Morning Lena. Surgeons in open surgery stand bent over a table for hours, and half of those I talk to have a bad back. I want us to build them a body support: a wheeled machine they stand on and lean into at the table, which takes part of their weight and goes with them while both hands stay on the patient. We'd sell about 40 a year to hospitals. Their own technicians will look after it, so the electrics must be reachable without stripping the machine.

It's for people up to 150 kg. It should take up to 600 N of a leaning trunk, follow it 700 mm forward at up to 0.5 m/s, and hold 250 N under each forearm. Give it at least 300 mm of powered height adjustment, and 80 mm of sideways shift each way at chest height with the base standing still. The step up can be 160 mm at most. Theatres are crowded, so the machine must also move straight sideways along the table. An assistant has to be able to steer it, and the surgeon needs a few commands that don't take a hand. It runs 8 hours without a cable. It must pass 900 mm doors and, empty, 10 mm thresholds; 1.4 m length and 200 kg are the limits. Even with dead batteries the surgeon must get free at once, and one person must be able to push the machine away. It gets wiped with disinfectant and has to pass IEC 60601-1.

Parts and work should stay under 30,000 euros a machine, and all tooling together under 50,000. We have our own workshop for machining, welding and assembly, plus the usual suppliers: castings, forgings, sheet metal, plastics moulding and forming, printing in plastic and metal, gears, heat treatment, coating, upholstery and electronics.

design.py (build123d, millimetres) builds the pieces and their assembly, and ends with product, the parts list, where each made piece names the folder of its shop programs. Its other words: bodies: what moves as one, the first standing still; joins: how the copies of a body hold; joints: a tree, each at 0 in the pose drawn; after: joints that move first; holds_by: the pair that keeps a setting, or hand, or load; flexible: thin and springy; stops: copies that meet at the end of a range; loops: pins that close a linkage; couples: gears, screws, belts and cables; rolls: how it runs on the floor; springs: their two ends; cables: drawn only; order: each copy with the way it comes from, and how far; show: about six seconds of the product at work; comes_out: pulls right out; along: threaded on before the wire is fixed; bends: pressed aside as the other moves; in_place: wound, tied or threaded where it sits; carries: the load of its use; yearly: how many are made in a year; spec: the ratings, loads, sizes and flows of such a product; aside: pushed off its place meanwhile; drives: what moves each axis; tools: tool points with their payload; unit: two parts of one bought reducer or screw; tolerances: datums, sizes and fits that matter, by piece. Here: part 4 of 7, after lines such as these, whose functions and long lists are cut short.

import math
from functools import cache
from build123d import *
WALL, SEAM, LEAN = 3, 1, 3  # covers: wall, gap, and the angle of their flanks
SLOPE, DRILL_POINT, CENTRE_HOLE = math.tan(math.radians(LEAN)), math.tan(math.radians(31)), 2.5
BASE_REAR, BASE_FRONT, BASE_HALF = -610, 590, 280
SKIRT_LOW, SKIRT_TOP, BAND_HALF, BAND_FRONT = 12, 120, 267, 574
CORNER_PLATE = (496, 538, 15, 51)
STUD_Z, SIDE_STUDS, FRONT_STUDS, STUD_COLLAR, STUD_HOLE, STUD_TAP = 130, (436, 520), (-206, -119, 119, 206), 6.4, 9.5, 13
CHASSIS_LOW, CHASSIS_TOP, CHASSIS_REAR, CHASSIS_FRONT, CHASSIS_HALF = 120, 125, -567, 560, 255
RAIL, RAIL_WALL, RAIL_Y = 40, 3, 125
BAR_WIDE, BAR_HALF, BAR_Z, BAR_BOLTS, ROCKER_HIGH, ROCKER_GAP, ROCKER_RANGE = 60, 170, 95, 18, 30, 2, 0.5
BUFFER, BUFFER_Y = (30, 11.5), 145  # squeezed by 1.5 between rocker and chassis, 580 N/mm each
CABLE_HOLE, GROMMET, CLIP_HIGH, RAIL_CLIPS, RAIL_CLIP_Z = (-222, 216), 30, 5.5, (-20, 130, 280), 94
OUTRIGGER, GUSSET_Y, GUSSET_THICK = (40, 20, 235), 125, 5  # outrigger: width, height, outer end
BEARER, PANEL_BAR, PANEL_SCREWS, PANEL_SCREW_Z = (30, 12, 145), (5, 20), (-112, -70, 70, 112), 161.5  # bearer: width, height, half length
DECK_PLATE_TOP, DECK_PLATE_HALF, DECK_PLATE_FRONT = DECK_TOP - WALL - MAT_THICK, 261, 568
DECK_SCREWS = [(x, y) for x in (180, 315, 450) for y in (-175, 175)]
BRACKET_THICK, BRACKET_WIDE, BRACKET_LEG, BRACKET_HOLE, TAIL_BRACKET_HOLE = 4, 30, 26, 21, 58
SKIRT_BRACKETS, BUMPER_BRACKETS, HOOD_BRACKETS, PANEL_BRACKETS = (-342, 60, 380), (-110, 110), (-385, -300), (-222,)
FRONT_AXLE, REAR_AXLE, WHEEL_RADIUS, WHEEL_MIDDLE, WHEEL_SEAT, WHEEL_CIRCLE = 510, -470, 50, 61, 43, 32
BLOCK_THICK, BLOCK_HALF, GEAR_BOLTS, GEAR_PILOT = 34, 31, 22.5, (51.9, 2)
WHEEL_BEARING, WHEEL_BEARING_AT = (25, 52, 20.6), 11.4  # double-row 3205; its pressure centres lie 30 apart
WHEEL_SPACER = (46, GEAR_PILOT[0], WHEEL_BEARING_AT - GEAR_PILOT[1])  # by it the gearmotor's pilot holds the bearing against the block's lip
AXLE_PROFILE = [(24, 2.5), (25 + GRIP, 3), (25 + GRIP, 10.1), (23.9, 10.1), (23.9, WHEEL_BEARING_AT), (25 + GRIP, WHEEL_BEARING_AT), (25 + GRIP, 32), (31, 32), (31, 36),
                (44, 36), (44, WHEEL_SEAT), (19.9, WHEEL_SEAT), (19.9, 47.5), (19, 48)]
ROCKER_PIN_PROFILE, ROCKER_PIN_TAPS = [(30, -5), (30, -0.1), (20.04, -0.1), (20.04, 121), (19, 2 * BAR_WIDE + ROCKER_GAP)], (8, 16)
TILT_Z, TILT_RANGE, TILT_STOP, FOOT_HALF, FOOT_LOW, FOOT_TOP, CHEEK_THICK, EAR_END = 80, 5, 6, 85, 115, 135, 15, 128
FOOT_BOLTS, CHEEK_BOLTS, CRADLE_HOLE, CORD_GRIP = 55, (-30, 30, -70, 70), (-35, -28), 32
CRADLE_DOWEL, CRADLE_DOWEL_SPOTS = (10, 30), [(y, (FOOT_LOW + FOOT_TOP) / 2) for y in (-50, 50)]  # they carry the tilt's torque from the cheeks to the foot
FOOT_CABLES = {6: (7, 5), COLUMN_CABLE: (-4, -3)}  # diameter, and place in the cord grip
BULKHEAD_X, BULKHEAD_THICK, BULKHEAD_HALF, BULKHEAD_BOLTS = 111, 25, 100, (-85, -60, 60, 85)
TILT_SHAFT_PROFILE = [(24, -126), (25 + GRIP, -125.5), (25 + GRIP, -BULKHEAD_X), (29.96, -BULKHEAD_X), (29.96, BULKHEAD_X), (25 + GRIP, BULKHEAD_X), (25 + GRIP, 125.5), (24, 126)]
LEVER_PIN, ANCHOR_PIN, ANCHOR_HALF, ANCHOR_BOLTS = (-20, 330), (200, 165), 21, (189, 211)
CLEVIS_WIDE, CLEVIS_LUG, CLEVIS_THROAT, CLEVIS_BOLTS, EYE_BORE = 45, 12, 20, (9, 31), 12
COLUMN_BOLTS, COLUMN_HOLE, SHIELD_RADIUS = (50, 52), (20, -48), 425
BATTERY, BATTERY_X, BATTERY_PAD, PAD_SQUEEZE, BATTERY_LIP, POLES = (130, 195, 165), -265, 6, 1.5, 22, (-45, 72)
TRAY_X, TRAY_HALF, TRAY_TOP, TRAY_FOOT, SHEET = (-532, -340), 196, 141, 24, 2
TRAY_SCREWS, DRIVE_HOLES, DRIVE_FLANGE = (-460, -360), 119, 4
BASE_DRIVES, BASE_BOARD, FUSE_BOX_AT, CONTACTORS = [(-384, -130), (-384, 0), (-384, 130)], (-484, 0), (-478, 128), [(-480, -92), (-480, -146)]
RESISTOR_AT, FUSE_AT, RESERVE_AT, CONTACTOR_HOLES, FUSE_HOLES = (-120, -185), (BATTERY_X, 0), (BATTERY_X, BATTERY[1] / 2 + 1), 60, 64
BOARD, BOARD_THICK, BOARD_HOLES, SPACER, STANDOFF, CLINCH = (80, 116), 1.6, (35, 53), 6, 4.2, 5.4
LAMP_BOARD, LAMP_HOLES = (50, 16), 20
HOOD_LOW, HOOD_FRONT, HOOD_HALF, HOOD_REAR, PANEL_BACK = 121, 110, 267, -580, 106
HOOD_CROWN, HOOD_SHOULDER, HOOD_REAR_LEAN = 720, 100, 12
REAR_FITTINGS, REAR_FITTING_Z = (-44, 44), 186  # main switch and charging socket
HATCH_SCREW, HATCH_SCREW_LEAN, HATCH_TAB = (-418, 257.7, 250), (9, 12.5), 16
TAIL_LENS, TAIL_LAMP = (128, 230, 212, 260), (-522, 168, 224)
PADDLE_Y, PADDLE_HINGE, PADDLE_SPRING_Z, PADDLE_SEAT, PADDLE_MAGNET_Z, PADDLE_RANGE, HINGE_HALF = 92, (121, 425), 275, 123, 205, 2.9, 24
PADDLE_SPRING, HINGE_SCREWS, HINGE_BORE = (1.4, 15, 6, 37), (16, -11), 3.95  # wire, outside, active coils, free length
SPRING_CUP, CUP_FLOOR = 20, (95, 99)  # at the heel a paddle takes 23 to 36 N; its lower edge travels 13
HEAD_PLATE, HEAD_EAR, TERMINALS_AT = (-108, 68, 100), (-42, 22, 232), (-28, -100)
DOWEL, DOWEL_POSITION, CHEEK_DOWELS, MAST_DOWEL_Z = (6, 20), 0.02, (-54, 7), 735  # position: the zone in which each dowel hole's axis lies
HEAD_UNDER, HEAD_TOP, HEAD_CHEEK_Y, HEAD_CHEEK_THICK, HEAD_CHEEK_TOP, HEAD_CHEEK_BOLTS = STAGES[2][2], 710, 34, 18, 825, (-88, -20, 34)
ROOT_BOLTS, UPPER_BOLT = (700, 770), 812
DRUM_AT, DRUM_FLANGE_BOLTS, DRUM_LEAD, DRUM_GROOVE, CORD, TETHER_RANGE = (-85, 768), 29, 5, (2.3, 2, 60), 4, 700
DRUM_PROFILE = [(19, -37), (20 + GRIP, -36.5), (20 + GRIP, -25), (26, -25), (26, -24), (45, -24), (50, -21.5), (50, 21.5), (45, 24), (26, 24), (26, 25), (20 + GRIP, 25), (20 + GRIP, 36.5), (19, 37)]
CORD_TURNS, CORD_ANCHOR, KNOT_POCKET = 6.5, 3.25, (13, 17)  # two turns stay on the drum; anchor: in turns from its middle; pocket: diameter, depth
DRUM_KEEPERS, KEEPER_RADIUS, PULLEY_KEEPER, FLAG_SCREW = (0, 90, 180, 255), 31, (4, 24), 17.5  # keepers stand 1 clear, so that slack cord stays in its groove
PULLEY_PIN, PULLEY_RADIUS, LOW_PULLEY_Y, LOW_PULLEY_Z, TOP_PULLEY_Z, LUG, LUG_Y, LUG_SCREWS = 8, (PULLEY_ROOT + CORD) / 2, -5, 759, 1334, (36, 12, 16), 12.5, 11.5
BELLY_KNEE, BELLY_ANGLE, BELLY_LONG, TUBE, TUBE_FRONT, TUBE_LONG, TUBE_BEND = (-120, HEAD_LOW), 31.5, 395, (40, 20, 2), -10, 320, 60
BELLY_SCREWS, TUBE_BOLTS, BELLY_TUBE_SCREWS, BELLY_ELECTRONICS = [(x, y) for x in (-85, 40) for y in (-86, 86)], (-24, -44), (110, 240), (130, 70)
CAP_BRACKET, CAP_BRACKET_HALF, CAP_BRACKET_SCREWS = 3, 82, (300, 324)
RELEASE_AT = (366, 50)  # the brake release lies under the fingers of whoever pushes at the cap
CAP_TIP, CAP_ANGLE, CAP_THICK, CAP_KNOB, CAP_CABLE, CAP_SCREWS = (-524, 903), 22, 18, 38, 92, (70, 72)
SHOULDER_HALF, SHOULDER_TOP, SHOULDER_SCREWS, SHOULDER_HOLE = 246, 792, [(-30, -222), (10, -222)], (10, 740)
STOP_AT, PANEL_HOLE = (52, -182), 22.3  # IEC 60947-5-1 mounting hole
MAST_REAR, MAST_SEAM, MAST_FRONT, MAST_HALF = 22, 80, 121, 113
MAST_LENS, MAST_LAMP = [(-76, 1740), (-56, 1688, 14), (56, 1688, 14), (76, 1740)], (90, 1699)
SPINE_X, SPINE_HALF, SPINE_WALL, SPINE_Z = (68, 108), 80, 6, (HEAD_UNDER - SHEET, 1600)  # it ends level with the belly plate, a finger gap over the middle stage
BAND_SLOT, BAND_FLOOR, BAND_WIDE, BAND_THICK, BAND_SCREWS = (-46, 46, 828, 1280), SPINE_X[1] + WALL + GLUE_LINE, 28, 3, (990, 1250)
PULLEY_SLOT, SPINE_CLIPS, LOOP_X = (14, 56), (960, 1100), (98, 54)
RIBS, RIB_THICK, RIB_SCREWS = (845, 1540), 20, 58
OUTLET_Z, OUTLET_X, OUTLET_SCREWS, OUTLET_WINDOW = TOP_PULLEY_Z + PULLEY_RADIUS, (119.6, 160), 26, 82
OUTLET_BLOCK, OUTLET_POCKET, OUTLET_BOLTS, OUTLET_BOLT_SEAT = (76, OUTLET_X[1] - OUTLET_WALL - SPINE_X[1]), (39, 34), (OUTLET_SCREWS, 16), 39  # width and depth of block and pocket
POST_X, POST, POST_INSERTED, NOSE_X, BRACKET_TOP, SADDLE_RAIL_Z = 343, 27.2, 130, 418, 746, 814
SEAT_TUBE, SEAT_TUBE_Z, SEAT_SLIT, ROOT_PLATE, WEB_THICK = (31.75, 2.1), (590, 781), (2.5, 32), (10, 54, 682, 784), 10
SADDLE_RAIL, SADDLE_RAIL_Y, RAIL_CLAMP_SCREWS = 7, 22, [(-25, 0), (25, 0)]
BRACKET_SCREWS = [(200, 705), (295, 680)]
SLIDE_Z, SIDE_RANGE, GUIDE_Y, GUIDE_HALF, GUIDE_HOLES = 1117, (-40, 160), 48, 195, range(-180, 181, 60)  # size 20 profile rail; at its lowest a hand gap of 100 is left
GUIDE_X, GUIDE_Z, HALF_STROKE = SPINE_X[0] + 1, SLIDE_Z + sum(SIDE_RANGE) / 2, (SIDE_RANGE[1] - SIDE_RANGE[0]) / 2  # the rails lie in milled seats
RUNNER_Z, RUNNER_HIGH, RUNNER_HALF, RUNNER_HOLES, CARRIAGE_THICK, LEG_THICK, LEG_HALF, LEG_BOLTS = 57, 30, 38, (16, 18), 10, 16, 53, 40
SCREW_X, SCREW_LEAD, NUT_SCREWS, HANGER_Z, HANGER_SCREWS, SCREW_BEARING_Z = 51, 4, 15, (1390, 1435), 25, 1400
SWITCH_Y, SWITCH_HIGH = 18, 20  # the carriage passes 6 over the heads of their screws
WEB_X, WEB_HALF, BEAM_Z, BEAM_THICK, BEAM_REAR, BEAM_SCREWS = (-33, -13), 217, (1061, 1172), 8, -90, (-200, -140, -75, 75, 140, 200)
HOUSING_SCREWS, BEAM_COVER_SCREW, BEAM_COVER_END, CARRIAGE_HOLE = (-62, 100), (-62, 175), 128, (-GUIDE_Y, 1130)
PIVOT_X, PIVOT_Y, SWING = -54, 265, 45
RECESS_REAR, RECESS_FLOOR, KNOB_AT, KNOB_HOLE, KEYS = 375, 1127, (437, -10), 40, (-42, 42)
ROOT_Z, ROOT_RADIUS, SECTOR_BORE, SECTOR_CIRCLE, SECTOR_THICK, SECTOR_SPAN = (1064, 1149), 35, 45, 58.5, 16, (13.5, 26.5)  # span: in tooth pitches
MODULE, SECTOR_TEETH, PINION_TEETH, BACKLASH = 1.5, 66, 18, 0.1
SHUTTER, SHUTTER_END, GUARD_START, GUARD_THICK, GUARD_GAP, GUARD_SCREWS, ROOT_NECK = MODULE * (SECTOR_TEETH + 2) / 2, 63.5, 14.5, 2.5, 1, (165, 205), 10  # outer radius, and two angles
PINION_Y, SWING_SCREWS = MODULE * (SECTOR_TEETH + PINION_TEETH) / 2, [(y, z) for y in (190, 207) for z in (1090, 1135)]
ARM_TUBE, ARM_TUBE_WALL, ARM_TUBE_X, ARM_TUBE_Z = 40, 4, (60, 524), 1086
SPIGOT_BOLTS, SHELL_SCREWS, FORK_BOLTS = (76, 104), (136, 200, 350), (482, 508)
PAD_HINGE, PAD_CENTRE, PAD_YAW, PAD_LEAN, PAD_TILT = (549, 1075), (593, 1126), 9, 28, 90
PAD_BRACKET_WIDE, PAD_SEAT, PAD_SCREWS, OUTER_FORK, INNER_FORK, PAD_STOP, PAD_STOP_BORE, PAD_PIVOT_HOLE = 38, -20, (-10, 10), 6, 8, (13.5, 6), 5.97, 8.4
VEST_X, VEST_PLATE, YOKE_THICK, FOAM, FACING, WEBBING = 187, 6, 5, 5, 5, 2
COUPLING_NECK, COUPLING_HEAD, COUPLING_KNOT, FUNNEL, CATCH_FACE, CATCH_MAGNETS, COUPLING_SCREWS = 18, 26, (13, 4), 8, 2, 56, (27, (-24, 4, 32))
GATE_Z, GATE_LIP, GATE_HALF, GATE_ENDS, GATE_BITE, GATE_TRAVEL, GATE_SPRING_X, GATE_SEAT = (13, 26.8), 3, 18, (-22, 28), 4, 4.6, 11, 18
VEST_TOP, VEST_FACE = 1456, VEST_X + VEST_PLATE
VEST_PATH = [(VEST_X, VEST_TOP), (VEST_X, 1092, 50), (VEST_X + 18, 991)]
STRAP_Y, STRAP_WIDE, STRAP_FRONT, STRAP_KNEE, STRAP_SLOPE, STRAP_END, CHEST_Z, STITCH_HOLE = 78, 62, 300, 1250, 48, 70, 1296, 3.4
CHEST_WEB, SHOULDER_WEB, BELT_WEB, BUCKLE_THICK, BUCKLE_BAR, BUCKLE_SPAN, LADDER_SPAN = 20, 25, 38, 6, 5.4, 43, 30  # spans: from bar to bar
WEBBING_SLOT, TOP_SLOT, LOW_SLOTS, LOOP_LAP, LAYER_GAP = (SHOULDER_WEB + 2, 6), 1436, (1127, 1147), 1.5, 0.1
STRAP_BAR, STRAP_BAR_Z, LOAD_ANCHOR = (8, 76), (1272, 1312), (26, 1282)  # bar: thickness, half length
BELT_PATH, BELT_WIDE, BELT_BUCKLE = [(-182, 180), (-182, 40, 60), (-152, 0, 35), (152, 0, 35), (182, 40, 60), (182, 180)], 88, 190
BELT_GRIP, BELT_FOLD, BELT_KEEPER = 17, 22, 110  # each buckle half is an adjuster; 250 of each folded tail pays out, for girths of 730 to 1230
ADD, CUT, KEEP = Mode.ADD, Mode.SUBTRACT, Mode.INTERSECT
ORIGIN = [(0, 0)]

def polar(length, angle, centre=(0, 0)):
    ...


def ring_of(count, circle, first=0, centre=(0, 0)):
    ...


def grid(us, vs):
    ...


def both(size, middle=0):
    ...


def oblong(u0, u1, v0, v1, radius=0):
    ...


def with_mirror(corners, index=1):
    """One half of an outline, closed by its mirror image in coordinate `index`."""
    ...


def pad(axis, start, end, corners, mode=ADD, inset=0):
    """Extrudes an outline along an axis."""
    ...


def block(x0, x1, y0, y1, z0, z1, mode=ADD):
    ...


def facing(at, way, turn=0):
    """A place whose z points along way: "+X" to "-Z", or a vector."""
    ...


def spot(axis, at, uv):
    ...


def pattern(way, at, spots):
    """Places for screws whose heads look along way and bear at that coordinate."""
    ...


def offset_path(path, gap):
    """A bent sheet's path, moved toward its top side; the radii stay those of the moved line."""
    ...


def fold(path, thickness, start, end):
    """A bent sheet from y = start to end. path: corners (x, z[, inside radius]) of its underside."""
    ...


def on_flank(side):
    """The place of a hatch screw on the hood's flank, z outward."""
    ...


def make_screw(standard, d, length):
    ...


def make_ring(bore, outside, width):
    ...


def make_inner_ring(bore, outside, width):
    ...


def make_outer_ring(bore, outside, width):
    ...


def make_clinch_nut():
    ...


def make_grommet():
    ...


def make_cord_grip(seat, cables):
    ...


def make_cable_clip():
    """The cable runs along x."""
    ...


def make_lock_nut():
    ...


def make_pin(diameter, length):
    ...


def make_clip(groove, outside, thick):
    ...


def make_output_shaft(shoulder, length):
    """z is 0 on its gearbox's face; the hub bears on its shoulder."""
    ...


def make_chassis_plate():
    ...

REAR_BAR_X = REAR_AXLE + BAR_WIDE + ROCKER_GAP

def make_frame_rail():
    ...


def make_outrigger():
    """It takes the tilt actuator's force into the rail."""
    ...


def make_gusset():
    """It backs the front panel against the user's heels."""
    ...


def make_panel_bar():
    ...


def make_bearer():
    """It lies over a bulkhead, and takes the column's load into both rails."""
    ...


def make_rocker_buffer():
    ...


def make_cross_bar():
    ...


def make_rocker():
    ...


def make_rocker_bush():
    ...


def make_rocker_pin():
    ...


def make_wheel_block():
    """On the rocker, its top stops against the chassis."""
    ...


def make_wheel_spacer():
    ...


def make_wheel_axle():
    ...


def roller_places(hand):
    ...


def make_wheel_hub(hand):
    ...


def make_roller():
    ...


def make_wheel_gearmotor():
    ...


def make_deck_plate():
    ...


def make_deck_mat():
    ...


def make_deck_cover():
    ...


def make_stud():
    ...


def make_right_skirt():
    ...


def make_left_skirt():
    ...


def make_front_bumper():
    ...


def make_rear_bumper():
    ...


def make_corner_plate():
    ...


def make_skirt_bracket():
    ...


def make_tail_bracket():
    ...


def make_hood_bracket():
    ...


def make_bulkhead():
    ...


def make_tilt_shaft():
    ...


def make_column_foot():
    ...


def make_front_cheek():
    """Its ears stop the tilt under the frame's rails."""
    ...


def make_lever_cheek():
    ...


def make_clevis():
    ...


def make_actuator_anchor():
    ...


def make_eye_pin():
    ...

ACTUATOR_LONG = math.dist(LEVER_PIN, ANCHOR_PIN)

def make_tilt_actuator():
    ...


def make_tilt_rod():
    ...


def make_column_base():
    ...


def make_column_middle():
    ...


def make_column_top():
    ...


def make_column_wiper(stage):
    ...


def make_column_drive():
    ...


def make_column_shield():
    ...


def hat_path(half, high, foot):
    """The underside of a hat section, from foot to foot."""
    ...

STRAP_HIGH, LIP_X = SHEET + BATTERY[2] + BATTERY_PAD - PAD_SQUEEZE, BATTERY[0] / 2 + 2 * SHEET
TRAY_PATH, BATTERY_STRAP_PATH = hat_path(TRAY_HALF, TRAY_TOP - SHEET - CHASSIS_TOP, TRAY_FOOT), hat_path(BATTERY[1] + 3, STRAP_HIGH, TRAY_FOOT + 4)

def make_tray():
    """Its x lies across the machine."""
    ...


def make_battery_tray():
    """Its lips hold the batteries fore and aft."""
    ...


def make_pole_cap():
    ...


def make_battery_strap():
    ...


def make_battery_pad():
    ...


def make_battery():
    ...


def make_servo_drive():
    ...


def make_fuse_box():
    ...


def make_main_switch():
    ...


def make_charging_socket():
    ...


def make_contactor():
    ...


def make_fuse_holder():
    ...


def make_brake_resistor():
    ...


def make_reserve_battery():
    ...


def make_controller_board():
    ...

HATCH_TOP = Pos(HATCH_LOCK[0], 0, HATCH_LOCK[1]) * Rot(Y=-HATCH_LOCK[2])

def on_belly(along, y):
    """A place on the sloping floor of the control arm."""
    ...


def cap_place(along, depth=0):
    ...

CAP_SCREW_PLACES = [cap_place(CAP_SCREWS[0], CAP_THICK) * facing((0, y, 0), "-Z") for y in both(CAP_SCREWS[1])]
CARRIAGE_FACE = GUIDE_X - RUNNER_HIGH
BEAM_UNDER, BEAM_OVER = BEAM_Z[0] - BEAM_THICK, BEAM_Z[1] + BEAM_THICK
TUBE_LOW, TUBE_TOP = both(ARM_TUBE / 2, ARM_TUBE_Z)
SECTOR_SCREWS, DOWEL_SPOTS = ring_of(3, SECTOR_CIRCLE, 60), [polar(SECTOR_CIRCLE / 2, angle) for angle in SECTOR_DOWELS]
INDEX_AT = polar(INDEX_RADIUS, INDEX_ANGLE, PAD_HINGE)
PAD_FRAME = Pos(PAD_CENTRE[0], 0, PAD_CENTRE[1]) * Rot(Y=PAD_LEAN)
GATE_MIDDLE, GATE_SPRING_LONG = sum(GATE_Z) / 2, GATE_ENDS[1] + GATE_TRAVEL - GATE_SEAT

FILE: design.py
def make_yoke():
    with BuildPart() as yoke:
        pad("X", 0, YOKE_THICK, with_mirror([(62, 1316, 40), (124, 1405, 50), (116, 1490, 8), (49, 1490, 2), (49, 1535, 10), (22, 1535, 10), (14, 1400, 12)], 0))
        for y in both(STRAP_Y):  # for the lifter straps' loops
            pad("X", 0, YOKE_THICK, oblong(*both(WEBBING_SLOT[0] / 2, y), TOP_SLOT - WEBBING_SLOT[1] / 2, 1600, 2), CUT)
    return yoke.part


def on_strap(down, inward=0):
    """A point so far down a shoulder strap's lower run, and so far toward the wearer."""
    return polar(inward, STRAP_SLOPE + 90, polar(-down, STRAP_SLOPE, (STRAP_FRONT, STRAP_KNEE)))


def hairpin(bar, under):
    """The corners of webbing that runs along +x at that height, and turns up and back round a buckle's bar."""
    return [(bar + BUCKLE_BAR / 2 + WEBBING, z, WEBBING) for z in (under, under + BUCKLE_THICK + 2 * WEBBING)]


BAR_LEVEL = 2 * WEBBING + LAYER_GAP + BUCKLE_THICK / 2


def adjuster(bar):
    """The corners of webbing that runs along +x on z = 0 and once round a buckle's bar; its tail is pinched between it and the bar before."""
    ahead, (under, over) = bar + BUCKLE_BAR / 2 + WEBBING, both(BUCKLE_THICK / 2, BAR_LEVEL)
    return [(x, z, WEBBING) for x, z in ((ahead, 0), (ahead, over + WEBBING), (ahead - 5 * WEBBING, over + WEBBING), (ahead - 5 * WEBBING, under))]


def through_slot(z):
    """The corners of webbing that comes down the plate's face, and turns up again behind it."""
    return [(x, z + WEBBING / 2, WEBBING) for x in (VEST_FACE, VEST_X)]


YOKE_FACE, LADDER = VEST_FACE + YOKE_THICK, both(LADDER_SPAN / 2, STRAP_END + 24)
STRAP_PATH = [on_strap(STRAP_END), (STRAP_FRONT, STRAP_KNEE, 80), (STRAP_FRONT, 1350, 150), (266, 1495, 70), (YOKE_FACE, 1575, 20), (YOKE_FACE, 1410)]


def make_shoulder_pad():
    with BuildPart() as strap:
        fold(STRAP_PATH, FOAM, *both(STRAP_WIDE / 2))
    return strap.part


def layer_path(under, thickness):
    """A layer on the outside of the shoulder pad, up to the top of the back."""
    path = offset_path([(*c[:2], *(r + FOAM for r in c[2:])) for c in STRAP_PATH], -under - thickness)
    return [path[0], *((*c[:2], c[2] - thickness) for c in path[1:-1]), (path[-1][0], 1492)]


def lifter_path():
    """From its loop round the ladder buckle, over the shoulder, to its loop through the plate."""
    out, turn, seam = FACING + WEBBING, LADDER[0] + BUCKLE_BAR / 2 + WEBBING + 0.6, VEST_TOP + 14
    _, *over, (nape, _) = layer_path(FACING, WEBBING)
    loop = [(nape, seam + 4, 10), (VEST_FACE, VEST_TOP + 4, 10), *through_slot(TOP_SLOT), (VEST_X, VEST_TOP + 2, 10), (nape - LAYER_GAP, seam, 10), (nape - LAYER_GAP, seam + LOOP_LAP * SHOULDER_WEB)]
    return [on_strap(STRAP_END - 34, out), *((*on_strap(turn, side), 4) for side in (out, -out)), *over, *loop]


def lower_strap_path():
    """From its free end, which hangs down and sets the strap's length, through the ladder buckle to its loop through the plate."""
    rise, level = math.tan(math.radians(STRAP_SLOPE)), LOW_SLOTS[1] - WEBBING / 2
    hang, (x0, z0), (x1, z1) = on_strap(LADDER[1] + 14, BUCKLE_THICK / 2), on_strap(LADDER[1], BAR_LEVEL), on_strap(LADDER[1], BAR_LEVEL + LAYER_GAP)
    seam = (x1 - (z1 - level) / rise, level)
    buckle = [(*on_strap(LADDER[1] - x, BAR_LEVEL - z), radius) for x, z, radius in adjuster(LADDER_SPAN / 2)[::-1]]
    loop = [(VEST_FACE, z0 - (x0 - VEST_FACE) * rise, 6), *through_slot(LOW_SLOTS[0]), (VEST_X, level, WEBBING), (*seam, WEBBING), polar(LOOP_LAP * SHOULDER_WEB + 4, STRAP_SLOPE, seam)]
    return [(hang[0], 1092), (*hang, 8), *buckle, *loop]


def load_strap_path():
    """From its loop round the bar, down the back of the plate, to the back of the belt."""
    _, (x0, z0, radius), (x1, z1) = offset_path(VEST_PATH, VEST_PLATE - WEBBING)
    face, (low, top) = VEST_X - WEBBING, STRAP_BAR_Z
    behind, seam = face - STRAP_BAR[0], low - 20
    loop = [(face - LAYER_GAP, seam - LOOP_LAP * BELT_WEB), (face - LAYER_GAP, seam, 6), (behind, low, 4), (behind, top, WEBBING), (face, top, WEBBING)]
    return [*loop, (face, z0 + VEST_PLATE * (z0 - z1) / (x1 - x0), radius), (x0 + 0.8 * (x1 - x0), z0 + 0.8 * (z1 - z0))]


FACING_PATH, LIFTER_PATH, LOWER_STRAP_PATH, LOAD_STRAP_PATH = layer_path(0, FACING), lifter_path(), lower_strap_path(), load_strap_path()
CHEST_PATH = [(-STRAP_Y - 14, 0), (-62, 0, 12), (-40, 44, 8), *hairpin(-BUCKLE_SPAN / 2, 44), (-60, 44 + BUCKLE_THICK + 2 * WEBBING)]
BELT_STRAP_PATH = [(70, 0), *adjuster(BELT_BUCKLE), *((BELT_FOLD, z, WEBBING) for z in both(BUCKLE_THICK / 2, BAR_LEVEL)), (BELT_BUCKLE - BELT_GRIP - 8, BAR_LEVEL + BUCKLE_THICK / 2)]
KEEPER_PATH = hat_path(BELT_WEB / 2 + WEBBING, BAR_LEVEL + BUCKLE_THICK / 2 + WEBBING, 16)


def make_shoulder_webbing():
    with BuildPart() as strap:
        fold(FACING_PATH, FACING, *both(STRAP_WIDE / 2 - 4))
    return strap.part


def webbing(path, wide):
    with BuildPart() as strap:
        fold(path, WEBBING, *both(wide / 2))
    return strap.part


def make_lifter_strap():
    return webbing(LIFTER_PATH, SHOULDER_WEB)


def make_lower_strap():
    return webbing(LOWER_STRAP_PATH, SHOULDER_WEB)


def make_chest_strap():
    return webbing(CHEST_PATH, CHEST_WEB)


def make_belt_strap():
    return webbing(BELT_STRAP_PATH, BELT_WEB)


def make_belt_keeper():
    return webbing(KEEPER_PATH, CHEST_WEB)


def make_hip_belt():
    with BuildPart() as belt:
        fold(BELT_PATH, FOAM, *both(BELT_WIDE / 2))
    return belt.part


def make_load_strap():
    """Its two legs take the cord's pull from the plate to the belt."""
    outer, inner, band = STRAP_BAR[1], STRAP_BAR[1] - BELT_WEB, LOAD_ANCHOR[1] + 12
    with BuildPart() as strap:
        fold(LOAD_STRAP_PATH, WEBBING, -140, 140)
        pad("X", 0, 300, with_mirror([(outer, 1330), (outer, 1250, 40), (131, 1150, 60), (131, 980), (103, 980), (103, 1140, 60), (inner, 1240, 40), (inner, band, 6)], 0), KEEP)
    return strap.part


def make_strap_tail():
    with BuildPart() as tail:
        pad("Z", 0, WEBBING, oblong(-10, 10, -105, 0))
    return tail.part


def buckle_frame(web, bars, end):
    """Two cheeks along x from the first bar, and the bars that webbing runs round."""
    for side in (1, -1):
        pad("Y", side * (web / 2 + 0.5), side * (web / 2 + 3.5), oblong(bars[0] - BUCKLE_BAR / 2 - 1, end, *both(BUCKLE_THICK / 2 + 1), 2))
    for x in bars:
        pad("Y", *both(web / 2 + 1), oblong(*both(BUCKLE_BAR / 2, x), *both(BUCKLE_THICK / 2), 2))


def make_ladder_buckle():
    with BuildPart() as buckle:
        buckle_frame(SHOULDER_WEB, (0, LADDER_SPAN / 2, LADDER_SPAN), LADDER_SPAN + BUCKLE_BAR / 2 + 1)
    return buckle.part


def make_strap_slider():
    with BuildPart() as slider:
        pad("Z", 0, 7, oblong(-16, 16, -18, 18, 4))
        chamfer(slider.edges().group_by(Axis.Z)[-1], 1.5)
        block(*both(SHOULDER_WEB / 2 + 0.3), -20, 20, 0, WEBBING, CUT)
        for y in both(9):
            pad("Z", 0, 7, oblong(*both(SHOULDER_WEB / 2), *both(2, y), 1), CUT)
    return slider.part


def make_buckle_socket(web, bars):
    half = web / 2 + 3.5
    with BuildPart() as socket:
        buckle_frame(web, bars, 12)
        pad("Y", *both(half), oblong(6, BUCKLE_SPAN - 10, *both(BUCKLE_THICK / 2 + 1), 1))
        block(11, BUCKLE_SPAN, *both(half - 2), -2.2, 2.2, CUT)
        for side in (1, -1):
            pad("Z", -5, 5, oblong(14, 24, *both(5, side * half), 3), CUT)
    return socket.part


def make_buckle_tongue(web, bars):
    half = web / 2 + 3.5
    with BuildPart() as tongue:
        buckle_frame(web, bars, 9)
        pad("Y", *both(half), oblong(6, 10, *both(BUCKLE_THICK / 2 + 1), 1))
        block(9, 30, -2, 2, -2, 2)
        for side in (1, -1):
            pad("Z", -2, 2, [(x, side * y) for x, y in ((9, half - 4.5), (9, half - 2.2), (19.2, half - 2.2), (19.2, half - 1), (23, half - 0.5), (28.5, half - 3.5), (28.5, half - 4.5))])
    return tongue.part


# ---------------------------------------------------------------- places
SIDES = (-1, 1)  # right, left
WHEELS = [facing((x, side * BAR_HALF, WHEEL_RADIUS), (0, side, 0), 90 + 90 * side) for x in (FRONT_AXLE, REAR_AXLE) for side in SIDES]
WHEEL_HANDS = {"Right-hand": (1, WHEELS[::3]), "Left-hand": (-1, WHEELS[1:3])}
ROCKER_AXIS = facing((REAR_AXLE - BAR_WIDE / 2, 0, BAR_Z), "+X")
BULKHEADS = [facing((end * BULKHEAD_X, 0, TILT_Z), (end, 0, 0), 90 - 90 * end) for end in (1, -1)]
CHEEK_OUTSIDE = FOOT_HALF + CHEEK_THICK
EYE_PINS = pattern("-X", -CHEEK_OUTSIDE, [ANCHOR_PIN, LEVER_PIN])
ACTUATOR_X, ACTUATOR_WAY = -CHEEK_OUTSIDE - CLEVIS_WIDE / 2, (0, *((b - a) / ACTUATOR_LONG for a, b in zip(ANCHOR_PIN, LEVER_PIN)))
ACTUATOR = facing((ACTUATOR_X, *ANCHOR_PIN), ACTUATOR_WAY)
CLEVIS = EYE_PINS[1] * Rot(Z=math.degrees(math.atan2(-ACTUATOR_WAY[1], -ACTUATOR_WAY[2])))

SKIRT_BRACKET_PLACES = [Pos(x, side * (BAND_HALF - WALL), CHASSIS_LOW) * Rot(Z=90 * side) * Rot(X=180) for side in SIDES for x in SKIRT_BRACKETS]
SKIRT_BRACKET_PLACES += [Pos(BAND_FRONT - WALL, y, CHASSIS_LOW) * Rot(X=180) for y in BUMPER_BRACKETS]
TAIL_BRACKET_PLACES = [Pos(BASE_REAR + (CHASSIS_LOW - SKIRT_LOW) * SLOPE + WALL, y, CHASSIS_LOW) * Rot(Y=180) for y in BUMPER_BRACKETS]
HOOD_BRACKET_PLACES = [Pos(x, side * (HOOD_HALF - WALL - (CHASSIS_TOP - HOOD_LOW) * SLOPE), CHASSIS_TOP) * Rot(Z=90 * side) for xs in (HOOD_BRACKETS, PANEL_BRACKETS) for side in SIDES for x in xs]
STUDS = [*pattern("-Y", -DECK_PLATE_HALF, grid(SIDE_STUDS, [STUD_Z])), *pattern("+Y", DECK_PLATE_HALF, grid(SIDE_STUDS, [STUD_Z])), *pattern("+X", DECK_PLATE_FRONT, grid(FRONT_STUDS, [STUD_Z]))]

DRIVES = [*(Pos(*at, TRAY_TOP) for at in BASE_DRIVES), on_belly(*BELLY_ELECTRONICS) * Rot(Z=90), facing((BEAM_REAR, 0, sum(BEAM_Z) / 2), "-X")]
BOARDS = [Pos(*BASE_BOARD, TRAY_TOP + SPACER), on_belly(BELLY_ELECTRONICS[0], -BELLY_ELECTRONICS[1]) * Pos(Z=SPACER) * Rot(Z=90)]
FUSE_BOX, RESISTOR, FUSE = Pos(*FUSE_BOX_AT, TRAY_TOP), Pos(*RESISTOR_AT, CHASSIS_TOP) * Rot(Z=90), Pos(*FUSE_AT, CHASSIS_TOP + STRAP_HIGH + SHEET)
CONTACTOR_PLACES = [Pos(*at, TRAY_TOP) * Rot(Z=90) for at in CONTACTORS]
BATTERIES = [Pos(BATTERY_X, side * (BATTERY[1] / 2 + 1), CHASSIS_TOP + SHEET) for side in SIDES]
RESERVE, TERMINALS = Pos(*RESERVE_AT, CHASSIS_TOP + STRAP_HIGH + SHEET), Pos(*TERMINALS_AT, HEAD_TOP)
LAMPS = [*pattern("-X", TAIL_LAMP[0] + BOARD_THICK, grid(both(TAIL_LAMP[1]), TAIL_LAMP[2:])), facing((MAST_LAMP[0] - BOARD_THICK, 0, MAST_LAMP[1]), "+X")]
REAR_PLACES = [Pos(HOOD_REAR, y, HOOD_LOW) * Rot(Y=HOOD_REAR_LEAN) * facing((0, 0, (REAR_FITTING_Z - HOOD_LOW) / math.cos(math.radians(HOOD_REAR_LEAN))), "-X") for y in REAR_FITTINGS]
CLIPS = [*(facing((x, side * (RAIL_Y + RAIL / 2), RAIL_CLIP_Z), (0, side, 0)) for side in SIDES for x in RAIL_CLIPS), *(facing((LOOP_X[0], -SPINE_HALF, z), "-Y", 90) for z in SPINE_CLIPS)]
PADDLE_SPOTS = grid(both(PADDLE_Y), [PADDLE_SPRING_Z])

DRUM = facing(spot("Y", 0, DRUM_AT), "+Y", 90 + 360 * (CORD_TURNS - CORD_ANCHOR))  # the cord leaves at its underside
WINCH_ENDS = [facing(spot("Y", side * (HEAD_CHEEK_Y + HEAD_CHEEK_THICK / 2), DRUM_AT), (0, side, 0)) for side in SIDES]
PULLEYS = [(SPINE_X[0] - LUG[2] / 2, LOW_PULLEY_Z), (SPINE_X[1] + LUG[2] / 2, TOP_PULLEY_Z)]
PULLEY_PLACES = [facing(spot("Y", y, at), "+Y") for y, at in zip((LOW_PULLEY_Y, 0), PULLEYS)]
LUGS = [facing((x, y, z), way, 90) for x, middle, z, way in ((SPINE_X[0], LOW_PULLEY_Y, LOW_PULLEY_Z, "-X"), (SPINE_X[1], 0, TOP_PULLEY_Z, "+X")) for y in both(LUG_Y, middle)]
LOAD_PIN = PULLEY_PLACES[0] * Pos(Z=LUG_Y + LUG[1] / 2)
STOP, RELEASE = Pos(*STOP_AT, SHOULDER_TOP), on_belly(*RELEASE_AT) * facing((0, 0, -SHEET), "-Z")
END_STOPS = pattern("-X", SPINE_X[0], grid([-GUIDE_Y], both(HALF_STROKE + RUNNER_Z + RUNNER_HALF + LUG[1] / 2, GUIDE_Z)))
RUNNERS = grid(both(GUIDE_Y), both(RUNNER_Z, SLIDE_Z))
SWITCH_Z = both(HALF_STROKE + RUNNER_Z + 25 - 2.5, GUIDE_Z)  # 2.5 before the end stops
SWITCHES = pattern("-X", SPINE_X[0], grid([SWITCH_Y], SWITCH_Z))

ARMS = [Pos(PIVOT_X, side * PIVOT_Y, 0) for side in SIDES]
PINIONS = [Pos(PIVOT_X, side * (PIVOT_Y - PINION_Y), ROOT_Z[1]) * Rot(Z=180 / PINION_TEETH) for side in SIDES]
CONTROLLERS = [*(arm * Pos(KNOB_AT[0], -side * KNOB_AT[1], RECESS_FLOOR) for arm, side in zip(ARMS, SIDES)), cap_place(CAP_KNOB)]
SECTORS = [ARMS[0] * Pos(Z=ROOT_Z[1]), ARMS[1] * Pos(Z=ROOT_Z[1] + SECTOR_THICK) * Rot(X=180)]
PLUNGERS = [arm * facing(spot("Y", -side * (ARM_TUBE / 2 + INNER_FORK), INDEX_AT), (0, -side, 0)) for arm, side in zip(ARMS, SIDES)]


def across_vest(x, z, slope=0):
    """A place on the vest: x across it, z forward and raised by slope."""
    return Pos(x, 0, z) * Rot(Y=-slope) * facing((0, 0, 0), "+X")


BELT_SLOPE = math.degrees(math.atan2(VEST_PATH[2][0] - VEST_PATH[1][0], VEST_PATH[1][1] - VEST_PATH[2][1]))
BELT = across_vest(*((a + b) / 2 for a, b in zip(*VEST_PATH[1:])), BELT_SLOPE) * Pos(Z=VEST_PLATE)
BELT_WING = math.degrees(math.atan2(BELT_PATH[4][1], BELT_PATH[4][0] - BELT_PATH[3][0]))
TAILS = [BELT * Pos(side * (BELT_PATH[3][0] + BELT_PATH[4][0]) / 2, 0, BELT_PATH[4][1] / 2) * Rot(Y=(180 - BELT_WING) * side) for side in SIDES]
BELT_ENDS = [BELT * facing((side * BELT_PATH[-1][0], 0, 0), (side, 0, 0), 90 * side) for side in SIDES]
OUTLET_FOOT, COUPLING = (facing((x, 0, OUTLET_Z), "+X") for x in (SPINE_X[1], OUTLET_X[1]))
GATE_SPRINGS = [COUPLING * place for place in pattern("+Y", GATE_SEAT, grid(both(GATE_SPRING_X), [GATE_MIDDLE]))]
CHEST_ENDS = [across_vest(STRAP_FRONT + FACING + WEBBING, CHEST_Z) * Rot(Z=turn) for turn in (0, 180)]
CHEST_BAR, BELT_BAR = Pos(-BUCKLE_SPAN / 2, 0, CHEST_PATH[2][1] + WEBBING + BUCKLE_THICK / 2), Pos(BELT_BUCKLE, 0, BAR_LEVEL)
LADDERS = [Pos(spot("Y", y, on_strap(LADDER[1]))) * Rot(Y=-STRAP_SLOPE) for y in both(STRAP_Y)]
SLIDERS = [across_vest(x0 + share * (x1 - x0), z0 + share * (z1 - z0), math.degrees(math.atan2(x0 - x1, z1 - z0))) * Pos(y, 0, FACING)  # at the collarbones, and on top of the shoulders
           for (x0, z0, _), (x1, z1, _), share in zip(STRAP_PATH[2:], STRAP_PATH[3:], (0.5, 0.3)) for y in both(STRAP_Y)]
RELEASE_TAB, WEBBING_WASHER = (338, 52, 1262), (5.3, 10, WEBBING)


def on_each(frames, places):
    return [frame * place for frame in frames for place in places]


def flange_screws(frames, holes):
    return on_each(frames, pattern("+Z", DRIVE_FLANGE, grid([0], both(holes / 2))))


def from_outside(y, spots):
    """Places on both arms, with the head on the outer side."""
    return [arm * facing(spot("Y", side * y, s), (0, side, 0)) for arm, side in zip(ARMS, SIDES) for s in spots]


def over_and_under(spots, proud=0):
    """Places on the upper and lower face of the cross beam."""
    return pattern("+Z", BEAM_OVER + proud, spots) + pattern("-Z", BEAM_UNDER - proud, spots)


CAP, BUTTON, SUNK = "ISO4762", "ISO7380", "ISO10642"
BOARD_SPOTS = grid(both(BOARD_HOLES[0]), both(BOARD_HOLES[1]))
FASTENERS = {  # standard, thread, length, places; all screws in metal are set with medium threadlocker
    "Rocker screw": (CAP, 8, 16, [ROCKER_AXIS * Pos(Z=ROCKER_PIN_PROFILE[-1][1] + 2)]),
    "Gearmotor screw": (SUNK, 5, 45, on_each(WHEELS, pattern("+Z", BLOCK_THICK, grid(both(GEAR_BOLTS), both(GEAR_BOLTS))))),
    "Block bolt": (CAP, 8, 40, on_each(WHEELS, pattern("+Z", BLOCK_THICK - 9, grid(both(BAR_BOLTS), [BAR_Z - WHEEL_RADIUS])))),
    "Wheel screw": (CAP, 5, 16, on_each(WHEELS, pattern("+Z", WHEEL_SEAT + 9, ring_of(4, WHEEL_CIRCLE, 45)))),
    "Bulkhead bolt": (SUNK, 8, 35, pattern("+Z", CHASSIS_TOP + BEARER[1], grid(both(BULKHEAD_X + BULKHEAD_THICK / 2), BULKHEAD_BOLTS))),
    "Anchor bolt": (CAP, 8, 40, pattern("-Z", CHASSIS_LOW - OUTRIGGER[1], grid([ACTUATOR_X], ANCHOR_BOLTS))),
    "Clevis bolt": (CAP, 8, 60, on_each([CLEVIS], pattern("+Z", CLEVIS_WIDE, grid(both(CLEVIS_BOLTS[0]), CLEVIS_BOLTS[1:])))),
    "Cradle bolt": (CAP, 8, 30, [p for way, x in (("+X", CHEEK_OUTSIDE), ("-X", -CHEEK_OUTSIDE)) for p in pattern(way, x, grid(CHEEK_BOLTS, [(FOOT_LOW + FOOT_TOP) / 2]))]),
    "Set screw": ("ISO4026", 6, 12, pattern("-Z", TILT_Z - TILT_SHAFT_PROFILE[3][0] / 2 - 12, grid(both(FOOT_HALF + CHEEK_THICK / 2), [0]))),
    "Foot bolt": (CAP, 10, 40, pattern("-Z", FOOT_LOW, grid(both(FOOT_BOLTS), both(FOOT_BOLTS)))),
    "Deck screw": (SUNK, 5, 16, pattern("+Z", DECK_PLATE_TOP, DECK_SCREWS)),
    "Skirt screw": (SUNK, 4, 10, [place * facing((-at, 0, CHASSIS_LOW - CHASSIS_TOP), "-Z")
                                  for places, at in ((SKIRT_BRACKET_PLACES, BRACKET_HOLE), (TAIL_BRACKET_PLACES, TAIL_BRACKET_HOLE)) for place in places]),
    "Hood screw": (BUTTON, 4, 10, on_each(HOOD_BRACKET_PLACES, [Pos(-BRACKET_HOLE, 0, BRACKET_THICK)])),
    "Panel screw": (SUNK, 4, 10, pattern("+X", HOOD_FRONT, grid(PANEL_SCREWS, [PANEL_SCREW_Z]))),

    "Hatch screw": (BUTTON, 4, HATCH_TAB, [on_flank(-1), on_flank(1), HATCH_TOP]),
    "Tray screw": (BUTTON, 5, 8, pattern("+Z", CHASSIS_TOP + SHEET, grid(TRAY_SCREWS, both(TRAY_HALF + TRAY_FOOT / 2 + 2)))),
    "Strap screw": (BUTTON, 5, 8, pattern("+Z", CHASSIS_TOP + SHEET, grid([BATTERY_X], both(BATTERY_STRAP_PATH[-1][0] - 10)))),
    "Unit screw": (CAP, 4, 10, flange_screws([*DRIVES[:3], FUSE_BOX], DRIVE_HOLES) + flange_screws(CONTACTOR_PLACES, CONTACTOR_HOLES)),
    "Resistor screw": (CAP, 4, 10, flange_screws([RESISTOR], DRIVE_HOLES)),
    "Fuse screw": (CAP, 4, 10, flange_screws([FUSE, RESERVE], FUSE_HOLES)),
    "Board screw": (CAP, 3, 6, on_each(BOARDS[:1], pattern("+Z", BOARD_THICK, BOARD_SPOTS))),
    "Lamp screw": ("TAPPING", 2.2, 6.5, on_each(LAMPS, pattern("-Z", 0, grid(both(LAMP_HOLES), [0])))),
    "Hinge screw": ("TAPPING", 3.5, 13, pattern("-X", PANEL_BACK, grid([y + v for y in both(PADDLE_Y) for v in both(HINGE_SCREWS[0])], [PADDLE_HINGE[1] + HINGE_SCREWS[1]]))),
    "Paddle stop screw": (BUTTON, 4, 35, pattern("-X", CUP_FLOOR[0], PADDLE_SPOTS)),
    "Head bolt": (CAP, 10, 40, pattern("+Z", HEAD_TOP, grid(both(COLUMN_BOLTS[0]), both(COLUMN_BOLTS[1])))),
    "Head cheek bolt": (SUNK, 8, 35, pattern("-Z", HEAD_UNDER, grid(HEAD_CHEEK_BOLTS, both(HEAD_CHEEK_Y)))),
    "Winch screw": (CAP, 5, 25, on_each(WINCH_ENDS, pattern("+Z", 8, grid(both(DRUM_FLANGE_BOLTS), both(DRUM_FLANGE_BOLTS))))),
    "Terminal screw": (CAP, 4, 10, flange_screws([TERMINALS], FUSE_HOLES)),
    "Tube bolt": (CAP, 8, 16, pattern("+Z", HEAD_TOP + TUBE[2], grid(TUBE_BOLTS, [0]))),
    "Belly screw": (BUTTON, 5, 12, pattern("-Z", HEAD_UNDER - SHEET, BELLY_SCREWS)),
    "Belly tube screw": ("TAPPING", 4.2, 9.5, [on_belly(along, 0) * facing((0, 0, -SHEET), "-Z") for along in BELLY_TUBE_SCREWS]),
    "Head drive screw": (CAP, 4, 10, flange_screws(DRIVES[3:4], DRIVE_HOLES)),
    "Head board screw": (CAP, 3, 6, on_each(BOARDS[1:], pattern("+Z", BOARD_THICK, BOARD_SPOTS))),
    "Shoulder screw": (BUTTON, 4, 30, pattern("-Z", HEAD_UNDER - SHEET, with_mirror(SHOULDER_SCREWS))),
    "Cap screw": (BUTTON, 4, 12, on_each(CAP_SCREW_PLACES, [Pos(Z=WALL + CAP_BRACKET)])),
    "Cap bracket screw": (BUTTON, 5, 30, [on_belly(along, 0) * facing((0, 0, -SHEET), "-Z") for along in CAP_BRACKET_SCREWS]),
    "Root bolt": (CAP, 10, 65, pattern("+X", SPINE_X[1] + ROOT_PLATE[0], grid(both(HEAD_CHEEK_Y), ROOT_BOLTS))),
    "Spine bolt": (BUTTON, 8, 55, pattern("+X", SPINE_X[1], grid(both(HEAD_CHEEK_Y), [UPPER_BOLT]))),
    "Lug screw": (CAP, 5, 25, on_each(LUGS, pattern("+Z", LUG[2], grid(both(LUG_SCREWS), [0])))),
    "Flag screw": (CAP, 3, 10, [LOAD_PIN * Pos(0, FLAG_SCREW, 2)]),
    "Guide screw": (CAP, 5, 16, pattern("-X", GUIDE_X - 9, grid(both(GUIDE_Y), [GUIDE_Z + z for z in GUIDE_HOLES]))),
    "Hanger screw": (CAP, 5, 45, pattern("-X", SCREW_X - 19, grid(both(HANGER_SCREWS), [HANGER_Z[0] + 8, HANGER_Z[0] + 24]))),
    "Side motor screw": (CAP, 4, 12, pattern("+Z", HANGER_Z[1] + 4, grid([SCREW_X], both(HANGER_SCREWS)))),
    "Switch screw": (CAP, 3, 25, on_each(SWITCHES, pattern("+Z", SWITCH_HIGH, grid([0], both(5))))),
    "End stop screw": (CAP, 5, 25, on_each(END_STOPS, pattern("+Z", LUG[2], grid(both(LUG_SCREWS), [0])))),
    "Band screw": (SUNK, 4, 12, pattern("+X", BAND_FLOOR + BAND_THICK, grid([0], BAND_SCREWS))),
    "Mast screw": (SUNK, 4, 55, pattern("-X", MAST_REAR, grid(both(RIB_SCREWS), RIBS))),
    "Outlet bolt": (CAP, 5, 45, on_each([OUTLET_FOOT], pattern("+Z", OUTLET_BOLT_SEAT, grid(*map(both, OUTLET_BOLTS))))),
    "Outlet screw": (SUNK, 4, 12, pattern("+X", OUTLET_X[1], grid(both(OUTLET_SCREWS), [OUTLET_Z]))),
    "Bracket screw": (CAP, 4, 20, pattern("+Y", WEB_THICK / 2 + 4, BRACKET_SCREWS)),
    "Rail clamp screw": (CAP, 6, 20, on_each([Pos(X=POST_X)], pattern("-Z", SEAT_TUBE_Z[1] + 22, RAIL_CLAMP_SCREWS))),
    "Carriage screw": (SUNK, 5, 16, pattern("-X", CARRIAGE_FACE - CARRIAGE_THICK, [
        *(s for y, z in RUNNERS for s in grid(both(RUNNER_HOLES[0], y), both(RUNNER_HOLES[1], z))), *grid(both(NUT_SCREWS), [SLIDE_Z])])),
    "Leg bolt": (CAP, 8, 35, pattern("-X", WEB_X[0], grid(both(GUIDE_Y), both(LEG_BOLTS, SLIDE_Z)))),
    "Swing motor screw": (SUNK, 5, 30, pattern("+X", WEB_X[1], with_mirror(SWING_SCREWS, 0))),
    "Guard screw": (BUTTON, 4, 10, pattern("+X", WEB_X[1] + GUARD_THICK, with_mirror(grid(GUARD_SCREWS, [sum(BEAM_Z) / 2]), 0))),
    "Beam screw": (SUNK, 6, 20, over_and_under(grid([sum(WEB_X) / 2], BEAM_SCREWS))),
    "Beam drive screw": (CAP, 4, 10, flange_screws(DRIVES[4:], DRIVE_HOLES)),
    "Beam cover screw": (BUTTON, 4, 10, over_and_under(with_mirror([BEAM_COVER_SCREW]), WALL)),
    "Housing screw": (CAP, 4, 10, over_and_under(with_mirror([HOUSING_SCREWS]), 4)),
    "Sector screw": (CAP, 5, 25, on_each(ARMS, pattern("+Z", ROOT_Z[1] + SECTOR_THICK, SECTOR_SCREWS))),
    "Spigot bolt": (CAP, 8, 35, on_each(ARMS, pattern("+Z", TUBE_TOP, grid(SPIGOT_BOLTS, [0])))),
    "Shell screw": (CAP, 4, 60, on_each(ARMS, pattern("-Z", TUBE_LOW - 12, grid(SHELL_SCREWS, [0])))),
    "Fork screw": (BUTTON, 6, 55, from_outside(ARM_TUBE / 2 + OUTER_FORK, grid(FORK_BOLTS, [ARM_TUBE_Z]))),
    "Pad bolt": (BUTTON, 8, 55, from_outside(ARM_TUBE / 2 + OUTER_FORK, [PAD_HINGE])),
    "Pad screw": (CAP, 5, 16, on_each(ARMS, on_each([PAD_FRAME], pattern("+Z", PAD_SEAT + 9, grid([-2], PAD_SCREWS))))),
    "Coupling screw": (SUNK, 4, 16, on_each([COUPLING], pattern("+Z", VEST_FACE - OUTLET_X[1], grid(both(COUPLING_SCREWS[0]), COUPLING_SCREWS[1])))),
    "Webbing screw": (BUTTON, 5, 16, pattern("+X", VEST_FACE, grid(both(LOAD_ANCHOR[0]), LOAD_ANCHOR[1:]))),
}


def spots_of(name, axis="Z"):
    """Where a set of screws lies, seen along z or x."""
    return [(p.position.X, p.position.Y) if axis == "Z" else (p.position.Y, p.position.Z) for p in FASTENERS[name][3]]


def placed(part, places):
    return [place * part for place in places]


def screws(name):
    return placed(make_screw(*FASTENERS[name][:3]), FASTENERS[name][3])


if __name__ == "__main__":
    wheel_bearings = on_each(WHEELS, [Pos(Z=WHEEL_BEARING_AT)])
    drum_bearings = [DRUM * Pos(Z=z) for z in (DRUM_PROFILE[0][1], HEAD_CHEEK_Y - HEAD_CHEEK_THICK / 2)]
    pivot_bearings = on_each(ARMS, [Pos(Z=ROOT_Z[0]), Pos(Z=ROOT_Z[1]) * Rot(X=180)])
    drum_gap = HEAD_CHEEK_Y + HEAD_CHEEK_THICK / 2 - DRUM_PROFILE[-1][1]
    drum_shaft, swing_shaft = make_output_shaft(drum_gap, 24), make_output_shaft(5, SECTOR_THICK + 5)
    dowels = [*pattern("+Z", HEAD_TOP - 10, grid(CHEEK_DOWELS, both(HEAD_CHEEK_Y))), *pattern("+X", SPINE_X[0] - 14.5, grid(both(HEAD_CHEEK_Y), [MAST_DOWEL_Z])),
              *on_each(ARMS, pattern("+Z", ROOT_Z[1] - 10, DOWEL_SPOTS))]
    assembly = Compound(children=[
        Pos() * make_chassis_plate(),  # Chassis plate-1
        *placed(make_frame_rail(), [Pos(0, y, CHASSIS_LOW - RAIL / 2) for y in both(RAIL_Y)]),  # Frame rail
        *placed(make_cross_bar(), [Pos(x, 0, BAR_Z) for x in (FRONT_AXLE, REAR_BAR_X)]),  # Cross bar
        Pos(ACTUATOR_X, 0, CHASSIS_LOW) * make_outrigger(),  # Outrigger-1
        *placed(make_gusset(), [Pos(PANEL_BACK, y, CHASSIS_TOP) for y in both(GUSSET_Y)]),  # Gusset
        Pos(PANEL_BACK, 0, PANEL_SCREW_Z) * make_panel_bar(),  # Panel bar-1
        *placed(make_bearer(), [Rot(Z=turn) * Pos(BULKHEAD_X, 0, CHASSIS_TOP) for turn in (0, 180)]),  # Bearer
        Pos(BATTERY_X, 0, CHASSIS_TOP) * make_battery_tray(),  # Battery tray-1
        *placed(make_cable_clip(), CLIPS),  # Cable clip
        Pos(REAR_AXLE, 0, BAR_Z) * make_rocker(),  # Rocker-1
        *placed(make_rocker_buffer(), [Pos(REAR_AXLE, y, BAR_Z + ROCKER_HIGH / 2) for y in both(BUFFER_Y)]),  # Rocker buffer
        ROCKER_AXIS * make_rocker_bush(),  # Rocker bush-1
        ROCKER_AXIS * make_rocker_pin(),  # Rocker pin-1
        ROCKER_AXIS * Pos(Z=ROCKER_PIN_PROFILE[-1][1]) * make_ring(8.4, 24, 2),  # Rocker washer-1
        *placed(make_wheel_block(), WHEELS),  # Wheel block
        *placed(make_outer_ring(*WHEEL_BEARING), wheel_bearings),  # Wheel outer ring
        *placed(make_inner_ring(*WHEEL_BEARING), wheel_bearings),  # Wheel inner ring
        *placed(make_wheel_spacer(), on_each(wheel_bearings, [Pos(Z=-WHEEL_SPACER[2])])),  # Wheel spacer
        *placed(make_wheel_axle(), WHEELS),  # Wheel axle
        *placed(make_clip(23.9, 29.9, 1.2), on_each(wheel_bearings, [Pos(Z=-1.2)])),  # Circlip
        *placed(make_wheel_gearmotor(), [place * Rot(Z=turn) for place, turn in zip(WHEELS, (0, 180, 180, 0))]),  # Wheel gearmotor
        *placed(make_output_shaft(AXLE_PROFILE[0][1], 28), WHEELS),  # Wheel motor shaft
        *placed(make_wheel_hub(1), WHEEL_HANDS["Right-hand"][1]),  # Right-hand wheel
        *placed(make_roller(), on_each(WHEEL_HANDS["Right-hand"][1], roller_places(1))),  # Right-hand roller
        *placed(make_wheel_hub(-1), WHEEL_HANDS["Left-hand"][1]),  # Left-hand wheel
        *placed(make_roller(), on_each(WHEEL_HANDS["Left-hand"][1], roller_places(-1))),  # Left-hand roller
        Pos() * make_deck_plate(),  # Deck plate-1
        Pos() * make_deck_mat(),  # Deck mat-1
        Pos() * make_deck_cover(),  # Deck cover-1
        *placed(make_stud(), STUDS),  # Stud
        Pos() * make_right_skirt(),  # Right skirt-1
        Pos() * make_left_skirt(),  # Left skirt-1
        Pos() * make_front_bumper(),  # Front bumper-1
        Pos() * make_rear_bumper(),  # Rear bumper-1
        *placed(make_corner_plate(), [facing((sum(CORNER_PLATE[:2]) / 2, side * BASE_HALF, sum(CORNER_PLATE[2:]) / 2), (0, side, 0)) for side in SIDES]),  # Corner plate
        *placed(make_skirt_bracket(), SKIRT_BRACKET_PLACES),  # Skirt bracket
        *placed(make_tail_bracket(), TAIL_BRACKET_PLACES),  # Tail bracket
        *placed(make_hood_bracket(), HOOD_BRACKET_PLACES),  # Hood bracket
        *placed(make_bulkhead(), BULKHEADS),  # Bulkhead
        *placed(make_outer_ring(25, 52, 15), BULKHEADS),  # Tilt outer ring
        *placed(make_inner_ring(25, 52, 15), BULKHEADS),  # Tilt inner ring
        facing((0, 0, TILT_Z), "+X") * make_tilt_shaft(),  # Tilt shaft-1
        Pos() * make_column_foot(),  # Column foot-1
        Pos(*CRADLE_HOLE, FOOT_LOW) * Rot(X=180) * make_cord_grip(CORD_GRIP, tuple((d, (x, -y)) for d, (x, y) in FOOT_CABLES.items())),  # Foot cord grip-1
        *placed(make_pin(*CRADLE_DOWEL), [p for x in (CHEEK_OUTSIDE - CRADLE_DOWEL[1], -CHEEK_OUTSIDE) for p in pattern("+X", x, CRADLE_DOWEL_SPOTS)]),  # Cradle dowel
        Pos(X=FOOT_HALF) * make_front_cheek(),  # Front cheek-1
        Pos(X=-CHEEK_OUTSIDE) * make_lever_cheek(),  # Lever cheek-1
        EYE_PINS[0] * make_actuator_anchor(),  # Actuator anchor-1
        CLEVIS * make_clevis(),  # Clevis-1
        *placed(make_eye_pin(), EYE_PINS),  # Eye pin
        EYE_PINS[0] * Rot(X=180) * make_ring(10.5, 20, 2),  # Eye washer-1
        EYE_PINS[0] * Rot(X=180) * Pos(Z=2) * make_lock_nut(),  # Eye nut-1
        ACTUATOR * make_tilt_actuator(),  # Tilt actuator-1
        ACTUATOR * make_tilt_rod(),  # Tilt rod-1
        Pos() * make_column_base(),  # Column base-1
        Pos() * make_column_wiper(0),  # Lower wiper-1
        Pos() * make_column_drive(),  # Column drive-1
        Pos() * make_column_middle(),  # Column middle-1
        Pos() * make_column_wiper(1),  # Upper wiper-1
        Pos() * make_column_top(),  # Column top-1
        Pos() * make_column_shield(),  # Column shield-1
        Pos(Z=CHASSIS_TOP) * Rot(Z=90) * make_tray(),  # Tray-1
        *placed(make_battery(), BATTERIES),  # Battery
        Pos(BATTERY_X, 0, CHASSIS_TOP) * Rot(Z=90) * make_battery_strap(),  # Battery strap-1
        *placed(make_battery_pad(), on_each(BATTERIES, [Pos(Z=BATTERY[2] - PAD_SQUEEZE)])),  # Battery pad
        *placed(make_pole_cap(), on_each(BATTERIES, pattern("+Z", BATTERY[2], grid(POLES[:1], both(POLES[1]))))),  # Pole cap
        *placed(make_clinch_nut(), on_each([p for name in ("Unit screw", "Fuse screw", "Head drive screw") for p in FASTENERS[name][3]], pattern("-Z", -DRIVE_FLANGE - SHEET, ORIGIN))),  # Clinch nut
        *placed(make_grommet(), [Pos(at) for at in with_mirror([CABLE_HOLE])]),  # Grommet
        FUSE * make_fuse_holder(),  # Fuse holder-1
        *placed(make_servo_drive(), DRIVES),  # Servo drive
        FUSE_BOX * make_fuse_box(),  # Fuse box-1
        REAR_PLACES[0] * make_main_switch(),  # Main switch-1
        REAR_PLACES[1] * make_charging_socket(),  # Charging socket-1
        RELEASE * make_main_switch(),  # Release button-1
        RESERVE * make_reserve_battery(),  # Reserve battery-1
        *placed(make_contactor(), CONTACTOR_PLACES),  # Contactor
        RESISTOR * make_brake_resistor(),  # Brake resistor-1
        *placed(make_controller_board(), BOARDS),  # Controller board
